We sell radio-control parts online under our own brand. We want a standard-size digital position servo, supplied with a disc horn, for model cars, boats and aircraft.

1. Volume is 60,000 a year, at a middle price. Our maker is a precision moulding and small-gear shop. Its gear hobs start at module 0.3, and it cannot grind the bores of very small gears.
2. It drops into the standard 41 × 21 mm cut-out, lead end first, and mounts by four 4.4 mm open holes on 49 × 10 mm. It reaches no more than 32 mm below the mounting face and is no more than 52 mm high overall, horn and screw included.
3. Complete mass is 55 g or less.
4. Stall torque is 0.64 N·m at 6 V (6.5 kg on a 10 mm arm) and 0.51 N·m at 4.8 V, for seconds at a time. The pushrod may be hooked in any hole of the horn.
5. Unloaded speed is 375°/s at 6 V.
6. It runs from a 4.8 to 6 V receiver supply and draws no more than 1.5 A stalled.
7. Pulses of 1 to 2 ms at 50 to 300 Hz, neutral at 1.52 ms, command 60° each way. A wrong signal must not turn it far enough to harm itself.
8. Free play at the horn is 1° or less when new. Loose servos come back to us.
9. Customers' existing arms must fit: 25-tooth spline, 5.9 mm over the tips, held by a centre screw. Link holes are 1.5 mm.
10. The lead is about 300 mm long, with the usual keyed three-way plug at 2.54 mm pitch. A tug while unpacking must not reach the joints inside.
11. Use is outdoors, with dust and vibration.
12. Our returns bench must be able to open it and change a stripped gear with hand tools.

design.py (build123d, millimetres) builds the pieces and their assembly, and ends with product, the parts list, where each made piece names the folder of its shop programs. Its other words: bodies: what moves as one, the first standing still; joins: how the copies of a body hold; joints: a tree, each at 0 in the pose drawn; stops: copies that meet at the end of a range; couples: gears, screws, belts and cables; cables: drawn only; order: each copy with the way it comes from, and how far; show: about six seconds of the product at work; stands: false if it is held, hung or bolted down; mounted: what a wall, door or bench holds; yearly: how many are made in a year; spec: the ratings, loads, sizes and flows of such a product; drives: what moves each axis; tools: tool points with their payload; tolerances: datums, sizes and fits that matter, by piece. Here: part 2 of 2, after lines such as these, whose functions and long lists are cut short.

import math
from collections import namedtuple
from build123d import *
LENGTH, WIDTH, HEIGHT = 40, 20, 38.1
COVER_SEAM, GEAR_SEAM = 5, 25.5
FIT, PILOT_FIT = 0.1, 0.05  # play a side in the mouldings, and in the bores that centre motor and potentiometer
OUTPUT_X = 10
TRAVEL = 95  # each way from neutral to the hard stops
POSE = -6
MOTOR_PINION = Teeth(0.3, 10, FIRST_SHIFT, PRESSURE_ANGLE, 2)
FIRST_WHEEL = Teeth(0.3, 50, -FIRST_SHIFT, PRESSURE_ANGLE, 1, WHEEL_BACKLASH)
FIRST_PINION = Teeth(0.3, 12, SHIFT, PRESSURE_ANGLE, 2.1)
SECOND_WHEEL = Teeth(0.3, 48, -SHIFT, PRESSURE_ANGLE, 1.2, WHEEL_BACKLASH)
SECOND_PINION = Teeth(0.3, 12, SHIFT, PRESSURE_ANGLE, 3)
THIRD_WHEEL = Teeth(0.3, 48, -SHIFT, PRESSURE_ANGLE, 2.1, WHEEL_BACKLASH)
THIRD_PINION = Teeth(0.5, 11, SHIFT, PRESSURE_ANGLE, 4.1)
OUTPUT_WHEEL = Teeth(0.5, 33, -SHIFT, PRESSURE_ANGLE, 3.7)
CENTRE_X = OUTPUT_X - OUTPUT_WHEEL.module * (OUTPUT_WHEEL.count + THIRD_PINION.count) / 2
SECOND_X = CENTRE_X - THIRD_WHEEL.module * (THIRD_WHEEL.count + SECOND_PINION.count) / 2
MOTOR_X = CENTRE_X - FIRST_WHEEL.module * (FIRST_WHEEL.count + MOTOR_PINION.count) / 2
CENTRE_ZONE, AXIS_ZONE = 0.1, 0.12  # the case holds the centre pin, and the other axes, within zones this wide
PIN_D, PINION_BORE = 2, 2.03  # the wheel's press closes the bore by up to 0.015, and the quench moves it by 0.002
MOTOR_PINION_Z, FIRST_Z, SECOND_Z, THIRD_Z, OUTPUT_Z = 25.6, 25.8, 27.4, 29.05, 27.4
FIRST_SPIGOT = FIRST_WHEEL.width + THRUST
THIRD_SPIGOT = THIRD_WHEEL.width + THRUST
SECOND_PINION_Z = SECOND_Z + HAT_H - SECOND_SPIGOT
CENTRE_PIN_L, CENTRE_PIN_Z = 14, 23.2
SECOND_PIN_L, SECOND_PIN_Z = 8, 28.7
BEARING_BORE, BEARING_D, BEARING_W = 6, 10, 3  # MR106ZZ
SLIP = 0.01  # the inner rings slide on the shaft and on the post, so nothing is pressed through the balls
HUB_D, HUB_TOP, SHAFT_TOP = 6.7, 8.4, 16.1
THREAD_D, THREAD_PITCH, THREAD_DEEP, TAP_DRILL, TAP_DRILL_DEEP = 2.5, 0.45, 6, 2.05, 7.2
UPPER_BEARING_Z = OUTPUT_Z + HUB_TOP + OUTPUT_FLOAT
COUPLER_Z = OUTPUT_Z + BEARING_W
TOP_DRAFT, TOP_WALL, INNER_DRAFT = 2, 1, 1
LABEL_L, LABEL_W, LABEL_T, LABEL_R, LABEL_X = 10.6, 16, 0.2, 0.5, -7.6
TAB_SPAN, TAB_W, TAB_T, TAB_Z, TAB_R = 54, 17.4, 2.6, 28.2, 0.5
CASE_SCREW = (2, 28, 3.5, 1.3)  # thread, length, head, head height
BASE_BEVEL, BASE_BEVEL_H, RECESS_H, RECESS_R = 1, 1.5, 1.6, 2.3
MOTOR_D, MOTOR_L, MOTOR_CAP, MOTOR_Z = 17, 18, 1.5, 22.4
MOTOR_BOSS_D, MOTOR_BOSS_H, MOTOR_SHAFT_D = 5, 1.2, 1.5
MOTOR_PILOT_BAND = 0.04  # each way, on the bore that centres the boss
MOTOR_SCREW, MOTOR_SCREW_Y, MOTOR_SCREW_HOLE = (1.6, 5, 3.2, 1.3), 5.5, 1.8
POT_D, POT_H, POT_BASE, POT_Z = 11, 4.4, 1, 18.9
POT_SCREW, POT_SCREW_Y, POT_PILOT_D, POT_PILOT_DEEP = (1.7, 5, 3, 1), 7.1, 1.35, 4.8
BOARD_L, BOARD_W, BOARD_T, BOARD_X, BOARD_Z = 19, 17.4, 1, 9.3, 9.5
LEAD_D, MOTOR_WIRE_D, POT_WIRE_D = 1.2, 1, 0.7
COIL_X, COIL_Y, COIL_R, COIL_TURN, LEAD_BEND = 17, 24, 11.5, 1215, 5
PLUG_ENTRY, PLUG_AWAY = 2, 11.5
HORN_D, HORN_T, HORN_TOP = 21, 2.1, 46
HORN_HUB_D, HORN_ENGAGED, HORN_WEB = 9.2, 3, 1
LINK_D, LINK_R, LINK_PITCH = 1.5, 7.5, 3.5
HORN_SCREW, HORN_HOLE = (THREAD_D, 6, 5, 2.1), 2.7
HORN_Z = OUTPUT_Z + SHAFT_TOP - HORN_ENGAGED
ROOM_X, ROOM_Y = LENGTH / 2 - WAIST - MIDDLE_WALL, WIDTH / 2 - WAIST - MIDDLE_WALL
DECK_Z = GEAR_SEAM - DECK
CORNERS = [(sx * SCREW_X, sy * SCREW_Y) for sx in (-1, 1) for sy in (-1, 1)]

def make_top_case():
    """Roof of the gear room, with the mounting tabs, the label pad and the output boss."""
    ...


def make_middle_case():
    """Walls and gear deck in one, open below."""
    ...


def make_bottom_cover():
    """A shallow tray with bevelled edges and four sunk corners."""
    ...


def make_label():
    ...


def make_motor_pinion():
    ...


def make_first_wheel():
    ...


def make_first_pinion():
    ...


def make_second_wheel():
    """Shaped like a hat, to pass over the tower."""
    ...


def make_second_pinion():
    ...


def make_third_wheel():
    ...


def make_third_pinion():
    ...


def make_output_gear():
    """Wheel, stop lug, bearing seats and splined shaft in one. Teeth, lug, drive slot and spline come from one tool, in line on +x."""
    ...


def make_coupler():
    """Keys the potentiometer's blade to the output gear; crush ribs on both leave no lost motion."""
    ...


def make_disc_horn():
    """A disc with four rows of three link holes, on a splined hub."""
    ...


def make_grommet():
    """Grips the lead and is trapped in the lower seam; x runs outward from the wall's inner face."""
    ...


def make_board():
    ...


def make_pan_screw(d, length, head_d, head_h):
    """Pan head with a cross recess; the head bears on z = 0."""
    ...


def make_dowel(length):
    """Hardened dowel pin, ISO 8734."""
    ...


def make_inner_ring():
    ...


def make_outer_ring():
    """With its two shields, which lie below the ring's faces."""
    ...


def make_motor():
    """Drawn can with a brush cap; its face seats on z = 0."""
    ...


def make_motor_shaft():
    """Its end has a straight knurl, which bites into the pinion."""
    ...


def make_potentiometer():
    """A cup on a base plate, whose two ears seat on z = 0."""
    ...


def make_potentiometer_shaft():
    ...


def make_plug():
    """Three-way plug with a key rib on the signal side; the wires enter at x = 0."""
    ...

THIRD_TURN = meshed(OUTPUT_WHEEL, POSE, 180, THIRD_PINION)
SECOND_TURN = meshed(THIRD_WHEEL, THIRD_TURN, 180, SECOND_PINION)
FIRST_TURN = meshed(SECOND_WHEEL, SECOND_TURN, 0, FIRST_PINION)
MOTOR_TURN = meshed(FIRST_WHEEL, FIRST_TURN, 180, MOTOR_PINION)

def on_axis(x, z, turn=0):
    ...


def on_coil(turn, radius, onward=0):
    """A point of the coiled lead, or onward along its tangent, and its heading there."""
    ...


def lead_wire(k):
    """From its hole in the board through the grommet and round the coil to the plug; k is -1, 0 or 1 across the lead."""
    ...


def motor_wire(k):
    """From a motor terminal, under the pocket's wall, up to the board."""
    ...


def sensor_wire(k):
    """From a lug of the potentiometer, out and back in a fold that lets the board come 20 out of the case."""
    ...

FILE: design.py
if __name__ == "__main__":
    case_screw, motor_screw, pot_screw = make_pan_screw(*CASE_SCREW), make_pan_screw(*MOTOR_SCREW), make_pan_screw(*POT_SCREW)
    inner_ring, outer_ring = make_inner_ring(), make_outer_ring()
    head_down = Rot(180, 0, 0)
    assembly = Compound(children=[
        Location() * make_top_case(),  # Top case-1
        Location() * make_middle_case(),  # Middle case-1
        Location() * make_bottom_cover(),  # Bottom cover-1
        on_axis(LABEL_X, HEIGHT - LABEL_T) * make_label(),  # Label-1
        *[Location((x, y, RECESS_H)) * head_down * case_screw for x, y in CORNERS],  # Case screw
        on_axis(OUTPUT_X, HORN_Z, POSE) * make_disc_horn(),  # Disc horn-1
        on_axis(OUTPUT_X, HORN_Z + HORN_ENGAGED + HORN_WEB, POSE) * make_pan_screw(*HORN_SCREW),  # Horn screw-1
        on_axis(OUTPUT_X, OUTPUT_Z, POSE) * make_output_gear(),  # Output gear-1
        on_axis(OUTPUT_X, UPPER_BEARING_Z) * inner_ring,  # Upper bearing inner ring-1
        on_axis(OUTPUT_X, UPPER_BEARING_Z) * outer_ring,  # Upper bearing outer ring-1
        on_axis(OUTPUT_X, OUTPUT_Z) * inner_ring,  # Lower bearing inner ring-1
        on_axis(OUTPUT_X, OUTPUT_Z) * outer_ring,  # Lower bearing outer ring-1
        on_axis(OUTPUT_X, COUPLER_Z, POSE) * make_coupler(),  # Coupler-1
        on_axis(OUTPUT_X, POT_Z) * make_potentiometer(),  # Potentiometer-1
        on_axis(OUTPUT_X, POT_Z, POSE) * make_potentiometer_shaft(),  # Potentiometer shaft-1
        *[Location((OUTPUT_X, side * POT_SCREW_Y, POT_Z - POT_BASE)) * head_down * pot_screw for side in (-1, 1)],  # Potentiometer screw
        on_axis(CENTRE_X, CENTRE_PIN_Z) * make_dowel(CENTRE_PIN_L),  # Centre pin-1
        on_axis(SECOND_X, SECOND_PIN_Z) * make_dowel(SECOND_PIN_L),  # Second pin-1
        on_axis(CENTRE_X, THIRD_Z + THIRD_PINION.width + THIRD_SPIGOT, THIRD_TURN) * head_down * make_third_pinion(),  # Third pinion-1
        on_axis(CENTRE_X, THIRD_Z + THIRD_PINION.width, THIRD_TURN) * make_third_wheel(),  # Third wheel-1
        on_axis(SECOND_X, SECOND_PINION_Z, SECOND_TURN) * make_second_pinion(),  # Second pinion-1
        on_axis(SECOND_X, SECOND_Z, SECOND_TURN) * make_second_wheel(),  # Second wheel-1
        on_axis(CENTRE_X, FIRST_Z, FIRST_TURN) * make_first_pinion(),  # First pinion-1
        on_axis(CENTRE_X, FIRST_Z + FIRST_SPIGOT, FIRST_TURN) * head_down * make_first_wheel(),  # First wheel-1
        on_axis(MOTOR_X, MOTOR_PINION_Z, MOTOR_TURN) * make_motor_pinion(),  # Motor pinion-1
        on_axis(MOTOR_X, MOTOR_Z) * make_motor(),  # Motor-1
        on_axis(MOTOR_X, MOTOR_Z) * make_motor_shaft(),  # Motor shaft-1
        *[Location((MOTOR_X, side * MOTOR_SCREW_Y, GEAR_SEAM)) * motor_screw for side in (-1, 1)],  # Motor screw
        on_axis(BOARD_X, BOARD_Z) * make_board(),  # Board-1
        on_axis(ROOM_X - FIT / 2, COVER_SEAM) * make_grommet(),  # Grommet-1
        Location((*on_coil(COIL_TURN, COIL_R, PLUG_AWAY)[0][:2], 0), COIL_TURN + 90) * make_plug(),  # Plug-1
    ])

ABOVE, BELOW = [0, 0, 1], [0, 0, -1]
STALL_TORQUE = 0.64  # N m at 6 V
LINK_TURN = math.radians(POSE + 180)  # the row of holes toward the motor, where pushrod and mesh load the lower bearing most
LINK_HOLE = [OUTPUT_X + LINK_R * math.cos(LINK_TURN), LINK_R * math.sin(LINK_TURN), HORN_TOP]
PULL = [-math.sin(LINK_TURN), math.cos(LINK_TURN), 0]
MOTOR_NAME = "brushed DC motor 17 x 18, three-pole, 6 V, 15500 rpm, stall 3.5 mN m at 1.2 A, knurled shaft"
POT_NAME = "servo potentiometer 11 mm, 5k linear, 220 deg, blade shaft"
BEARING_NAME = "ball bearing MR106ZZ 6 x 10 x 3"
CASE_SCREWS = [f"Case screw-{k}" for k in (1, 2, 3, 4)]


def hinge(name, x, z):
    return {"name": name, "type": "hinge", "on": "case", "moves": name, "at": [x, 0, z], "axis": ABOVE}


def stage(follows, drive, pinion, wheel, between):
    return {"follows": follows, "drive": drive, "ratio": -wheel.count / pinion.count, "between": between}


def gear_centres(centre_pin, bearing, second_pin, *more):
    """A case's gear axes, placed from the seam face and the centre pin's socket."""
    return {"datums": [[0, WIDTH / 2 - TOP_WALL / 2, GEAR_SEAM], centre_pin, bearing],
            "features": [{"at": centre_pin, "position": CENTRE_ZONE}, {"at": bearing, "position": AXIS_ZONE}, {"at": second_pin, "position": AXIS_ZONE}, *more]}


def forming_thread(screw, pitch):
    return [{"male": True, "d": screw[0], "pitch": -pitch, "from": [0, 0, 0], "to": [0, 0, -screw[1]]}]


product = {
    "name": "Standard digital servo",
    "yearly": 60000,
    "pieces": {
        "Top case": {"folder": "top_case", "material": "PA6-GF30", "finish": "#343537 plastic"},
        "Middle case": {"folder": "middle_case", "material": "PA6-GF30", "finish": "#343537 plastic"},
        "Bottom cover": {"folder": "bottom_cover", "material": "PA6-GF30", "finish": "#343537 plastic"},
        "Label": {"folder": "label", "material": "PET", "finish": "black plastic"},
        "Disc horn": {"folder": "disc_horn", "material": "acetal (POM)", "finish": "#343537 plastic"},
        "Coupler": {"folder": "coupler", "material": "acetal (POM)", "finish": "white plastic"},
        "Grommet": {"folder": "grommet", "material": "rubber", "finish": "black rubber"},
        "Output gear": {"folder": "output_gear", "material": "sintered steel", "finish": "steel",
                        "threads": [{"male": False, "d": THREAD_D, "pitch": THREAD_PITCH, "from": [0, 0, SHAFT_TOP], "to": [0, 0, SHAFT_TOP - THREAD_DEEP]}]},
        "Third pinion": {"folder": "third_pinion", "material": "case-hardening steel 16MnCr5", "finish": "steel"},
        "Third wheel": {"folder": "third_wheel", "material": "alloy steel 42CrMo4", "finish": "steel"},  # bar as sold, tempered to 30 HRC
        "Second pinion": {"folder": "second_pinion", "material": "case-hardening steel 16MnCr5", "finish": "steel"},
        "Second wheel": {"folder": "second_wheel", "material": "brass C360", "finish": "brass"},
        "First pinion": {"folder": "first_pinion", "material": "case-hardening steel 16MnCr5", "finish": "steel"},
        "First wheel": {"folder": "first_wheel", "material": "brass C360", "finish": "brass"},
        "Motor pinion": {"folder": "motor_pinion", "material": "brass C360", "finish": "brass"},
        "Board": {"folder": "board", "material": "FR4", "finish": "green"},
        "Motor": {"bought": MOTOR_NAME, "material": "steel", "finish": "zinc steel", "grams": 14.5,
                  "threads": [{"male": False, "d": MOTOR_SCREW[0], "pitch": 0.35, "from": [0, side * MOTOR_SCREW_Y, 0], "to": [0, side * MOTOR_SCREW_Y, -3]} for side in (-1, 1)]},
        "Motor shaft": {"bought": MOTOR_NAME, "material": "steel", "finish": "steel", "grams": 0.3},
        "Potentiometer": {"bought": POT_NAME, "material": "steel", "finish": "zinc steel", "grams": 1},
        "Potentiometer shaft": {"bought": POT_NAME, "material": "brass", "finish": "brass", "grams": 0.7},
        "Upper bearing inner ring": {"bought": BEARING_NAME, "material": "bearing steel 100Cr6", "finish": "steel", "grams": 0.2},
        "Upper bearing outer ring": {"bought": BEARING_NAME, "material": "bearing steel 100Cr6", "finish": "steel", "grams": 0.5},
        "Lower bearing inner ring": {"bought": BEARING_NAME, "material": "bearing steel 100Cr6", "finish": "steel", "grams": 0.2},
        "Lower bearing outer ring": {"bought": BEARING_NAME, "material": "bearing steel 100Cr6", "finish": "steel", "grams": 0.5},
        "Centre pin": {"bought": "hardened dowel pin 2 m6 x 14, steel, ISO 8734, length +0/-0.2", "material": "hardened steel", "finish": "steel", "grams": 0.34},
        "Second pin": {"bought": "hardened dowel pin 2 m6 x 8, steel, ISO 8734, length +0/-0.2", "material": "hardened steel", "finish": "steel", "grams": 0.2},
        "Horn screw": {"bought": "ISO7045 M2.5x6", "finish": "blackened steel"},
        "Motor screw": {"bought": "ISO7045 M1.6x5", "finish": "zinc steel"},
        "Case screw": {"bought": "thread-forming screw for plastics 2 x 28, pan head, cross recess", "material": "steel", "finish": "blackened steel", "grams": 0.65,
                       "threads": forming_thread(CASE_SCREW, 0.6)},
        "Potentiometer screw": {"bought": "thread-forming screw for plastics 1.7 x 5, pan head, cross recess", "material": "steel", "finish": "zinc steel", "grams": 0.11,
                                "threads": forming_thread(POT_SCREW, 0.5)},
        "Plug": {"bought": "servo plug, three-way, 2.54 pitch, keyed, 6 V 3 A", "material": "PA6", "finish": "black plastic", "grams": 0.5},
    },
    "bodies": {
        "case": ["Middle case-1"],
        "output": ["Output gear-1", "Disc horn-1", "Horn screw-1", "Upper bearing inner ring-1", "Lower bearing outer ring-1", "Coupler-1", "Potentiometer shaft-1"],
        "third gear": ["Third pinion-1", "Third wheel-1"],
        "second gear": ["Second pinion-1", "Second wheel-1"],
        "first gear": ["First pinion-1", "First wheel-1"],
        "rotor": ["Motor shaft-1", "Motor pinion-1"],
    },
    # The coupler is keyed and shut in, and the horn splined and screwed. Wheels, motor pinion, second pin and the bearings' outer rings hold by their press.
    # The inner rings and the centre pin slide into place, and the closed case keeps them there.
    "joins": [
        ["First wheel-1", "First pinion-1", "press"], ["Second wheel-1", "Second pinion-1", "press"], ["Third wheel-1", "Third pinion-1", "press"],
        ["Motor pinion-1", "Motor shaft-1", "press"], ["Second pin-1", "Middle case-1", "press"],
        ["Upper bearing outer ring-1", "Top case-1", "press"], ["Lower bearing outer ring-1", "Output gear-1", "press"],
        ["Label-1", "Top case-1", "glue"],  # by its own adhesive
    ],
    # The range is that between the hard stops; the usual pulses command 60 degrees each way.
    # Teeth and gear pins run in lithium grease, which is no piece
    "joints": [
        {**hinge("output", OUTPUT_X, UPPER_BEARING_Z), "range": [-TRAVEL - POSE, TRAVEL - POSE]},
        hinge("third gear", CENTRE_X, THIRD_Z), hinge("second gear", SECOND_X, SECOND_PINION_Z), hinge("first gear", CENTRE_X, FIRST_Z), hinge("rotor", MOTOR_X, MOTOR_Z),
    ],
    "stops": [{"joint": "output", "at": side * TRAVEL - POSE, "between": ["Output gear-1", "Top case-1"]} for side in (-1, 1)],
    "couples": [
        stage("third gear", "output", THIRD_PINION, OUTPUT_WHEEL, ["Third pinion-1", "Output gear-1"]),
        stage("second gear", "third gear", SECOND_PINION, THIRD_WHEEL, ["Second pinion-1", "Third wheel-1"]),
        stage("first gear", "second gear", FIRST_PINION, SECOND_WHEEL, ["First pinion-1", "Second wheel-1"]),
        stage("rotor", "first gear", MOTOR_PINION, FIRST_WHEEL, ["Motor pinion-1", "First wheel-1"]),
    ],
    "tolerances": {
        "Middle case": gear_centres([CENTRE_X, 0, DECK_Z], [OUTPUT_X, (BEARING_BORE - SLIP) / 2, OUTPUT_Z + BEARING_W / 2], [SECOND_X, 0, SECOND_PIN_Z + PIN_D / 2],
                                    {"at": [MOTOR_X, 0, MOTOR_Z + MOTOR_BOSS_H / 2], "position": AXIS_ZONE, "size": [-MOTOR_PILOT_BAND, MOTOR_PILOT_BAND]}),
        "Top case": gear_centres([CENTRE_X, 0, CENTRE_PIN_Z + CENTRE_PIN_L - PIN_D / 4], [OUTPUT_X, 0, UPPER_BEARING_Z + BEARING_W / 2],
                                 [SECOND_X, 0, SECOND_PIN_Z + SECOND_PIN_L - PIN_D / 4]),
    },
    # 240:1 at an efficiency of 0.81. Bridge and lead take 0.2 ohm beside the motor's 5, which leaves 0.65 N m at stall; unloaded, 60 degrees take 0.16 s at 6 V.
    "drives": [{"joint": "output", "by": ["Motor-1", "Motor shaft-1"], "rated": 0.51, "peak": STALL_TORQUE, "speed": 375, "brake": False}],
    "tools": [{"on": "Disc horn-1", "at": LINK_HOLE, "payload_kg": 6.5}],
    # Supply rail: 4.8 to 6 V from the receiver, 1.2 A at stall, by the red and black wires to J1. It feeds the bridge Q1 to Q4 and the regulator U2.
    # Logic rail: 3.3 V, 10 mA, from U2, for the controller U1 and the potentiometer.
    # Command: pulses of 1 to 2 ms by the white wire to J1 and U1.
    # Motor: the bridge (5 A) drives it through J2 and two red wires; U1 switches the four gates apart, with dead time.
    # After 5 s of full drive with no movement at the wiper, U1 halves the drive; the heating test settles both figures.
    # Potentiometer: three wires to the pads RV1; U1 reads its wiper.
    # Neutral is measured at the final test and written to U1's EEPROM through TP1 to TP6, on the board's underside, with the bottom cover off.
    # There is no brake and no stop button: pulling the plug cuts the drive.
    "cables": [
        *({"d": LEAD_D, "finish": f"{colour} plastic", "through": lead_wire(k)} for k, colour in ((-1, "black"), (0, "red"), (1, "white"))),
        *({"d": MOTOR_WIRE_D, "finish": "red plastic", "through": motor_wire(k)} for k in (0, 1)),
        *({"d": POT_WIRE_D, "finish": f"{colour} plastic", "through": sensor_wire(k)} for k, colour in ((-1, "green"), (0, "yellow"), (1, "red"))),
    ],
    # The potentiometer goes in with its three wires on. The grommet is drawn over the lead, and all eight wires are soldered to the board beside the case.
    # Board and grommet then go in together, and the two red wires are soldered to the motor's terminals, which stand clear of the rim. Soldering is no step
    "order": [
        {"put": ["Middle case-1"]},
        {"put": ["Potentiometer-1", "Potentiometer shaft-1"], "from": BELOW, "travel": 35},
        {"put": ["Potentiometer screw-1", "Potentiometer screw-2"], "from": BELOW, "travel": 25},
        {"group": "first gear", "steps": [{"put": ["First wheel-1"]}, {"put": ["First pinion-1"], "from": ABOVE, "travel": 5}]},
        {"put": ["@first gear"], "path": [[0, 0, 0.6], [0, 5, 0], [0, 0, 10]]},
        {"put": ["Centre pin-1", "Second pin-1"], "from": ABOVE, "travel": 12},
        {"group": "motor", "steps": [{"put": ["Motor-1", "Motor shaft-1"]}, {"put": ["Motor pinion-1"], "from": ABOVE, "travel": 5}]},
        {"put": ["@motor"], "from": BELOW, "travel": 28},
        {"put": ["Motor screw-1", "Motor screw-2"], "from": ABOVE, "travel": 18},
        {"put": ["Board-1", "Grommet-1"], "from": BELOW, "travel": 20},
        {"put": ["Plug-1"], "from": ABOVE, "travel": 10},
        {"put": ["Coupler-1"], "from": ABOVE, "travel": 8},
        {"group": "output gear", "steps": [
            {"put": ["Output gear-1"]},
            {"put": ["Lower bearing inner ring-1", "Lower bearing outer ring-1"], "from": BELOW, "travel": 5}]},
        {"put": ["@output gear"], "from": ABOVE, "travel": 12},
        {"group": "second gear", "steps": [{"put": ["Second wheel-1"]}, {"put": ["Second pinion-1"], "from": ABOVE, "travel": 5}]},
        {"put": ["@second gear"], "from": ABOVE, "travel": 18},
        {"group": "third gear", "steps": [{"put": ["Third pinion-1"]}, {"put": ["Third wheel-1"], "from": ABOVE, "travel": 5}]},
        {"put": ["@third gear"], "from": ABOVE, "travel": 18},
        {"group": "top case", "steps": [
            {"put": ["Top case-1"]},
            {"put": ["Upper bearing inner ring-1", "Upper bearing outer ring-1"], "from": BELOW, "travel": 16}]},
        {"put": ["@top case"], "from": ABOVE, "travel": 22},
        {"put": ["Bottom cover-1"], "from": BELOW, "travel": 12},
        {"put": CASE_SCREWS, "from": BELOW, "travel": 32},
        {"put": ["Label-1"], "from": ABOVE, "travel": 10},
        {"put": ["Disc horn-1"], "from": ABOVE, "travel": 8},
        {"put": ["Horn screw-1"], "from": ABOVE, "travel": 10},
    ],
    "show": [{"move": {"output": turn}, "seconds": seconds} for turn, seconds in ((60 - POSE, 0.8), (-60 - POSE, 1.2), (90 - POSE, 1.3), (-90 - POSE, 1.5), (-30 - POSE, 0.7), (0, 0.5))],
    "stands": False, "mounted": ["Top case-1"],  # in use it is screwed down by its tabs
    "spec": {"size": [TAB_SPAN, None, None], "grams": 51, "volts": 6,  # the pieces alone; wires and the board's components add about 3 g
             "loads": [{"joint": "output", "newton_metres": STALL_TORQUE},
                       {"on": "Disc horn-1", "newtons": 1000 * STALL_TORQUE / LINK_R, "way": PULL, "at": LINK_HOLE}]},  # the pushrod at stall
}
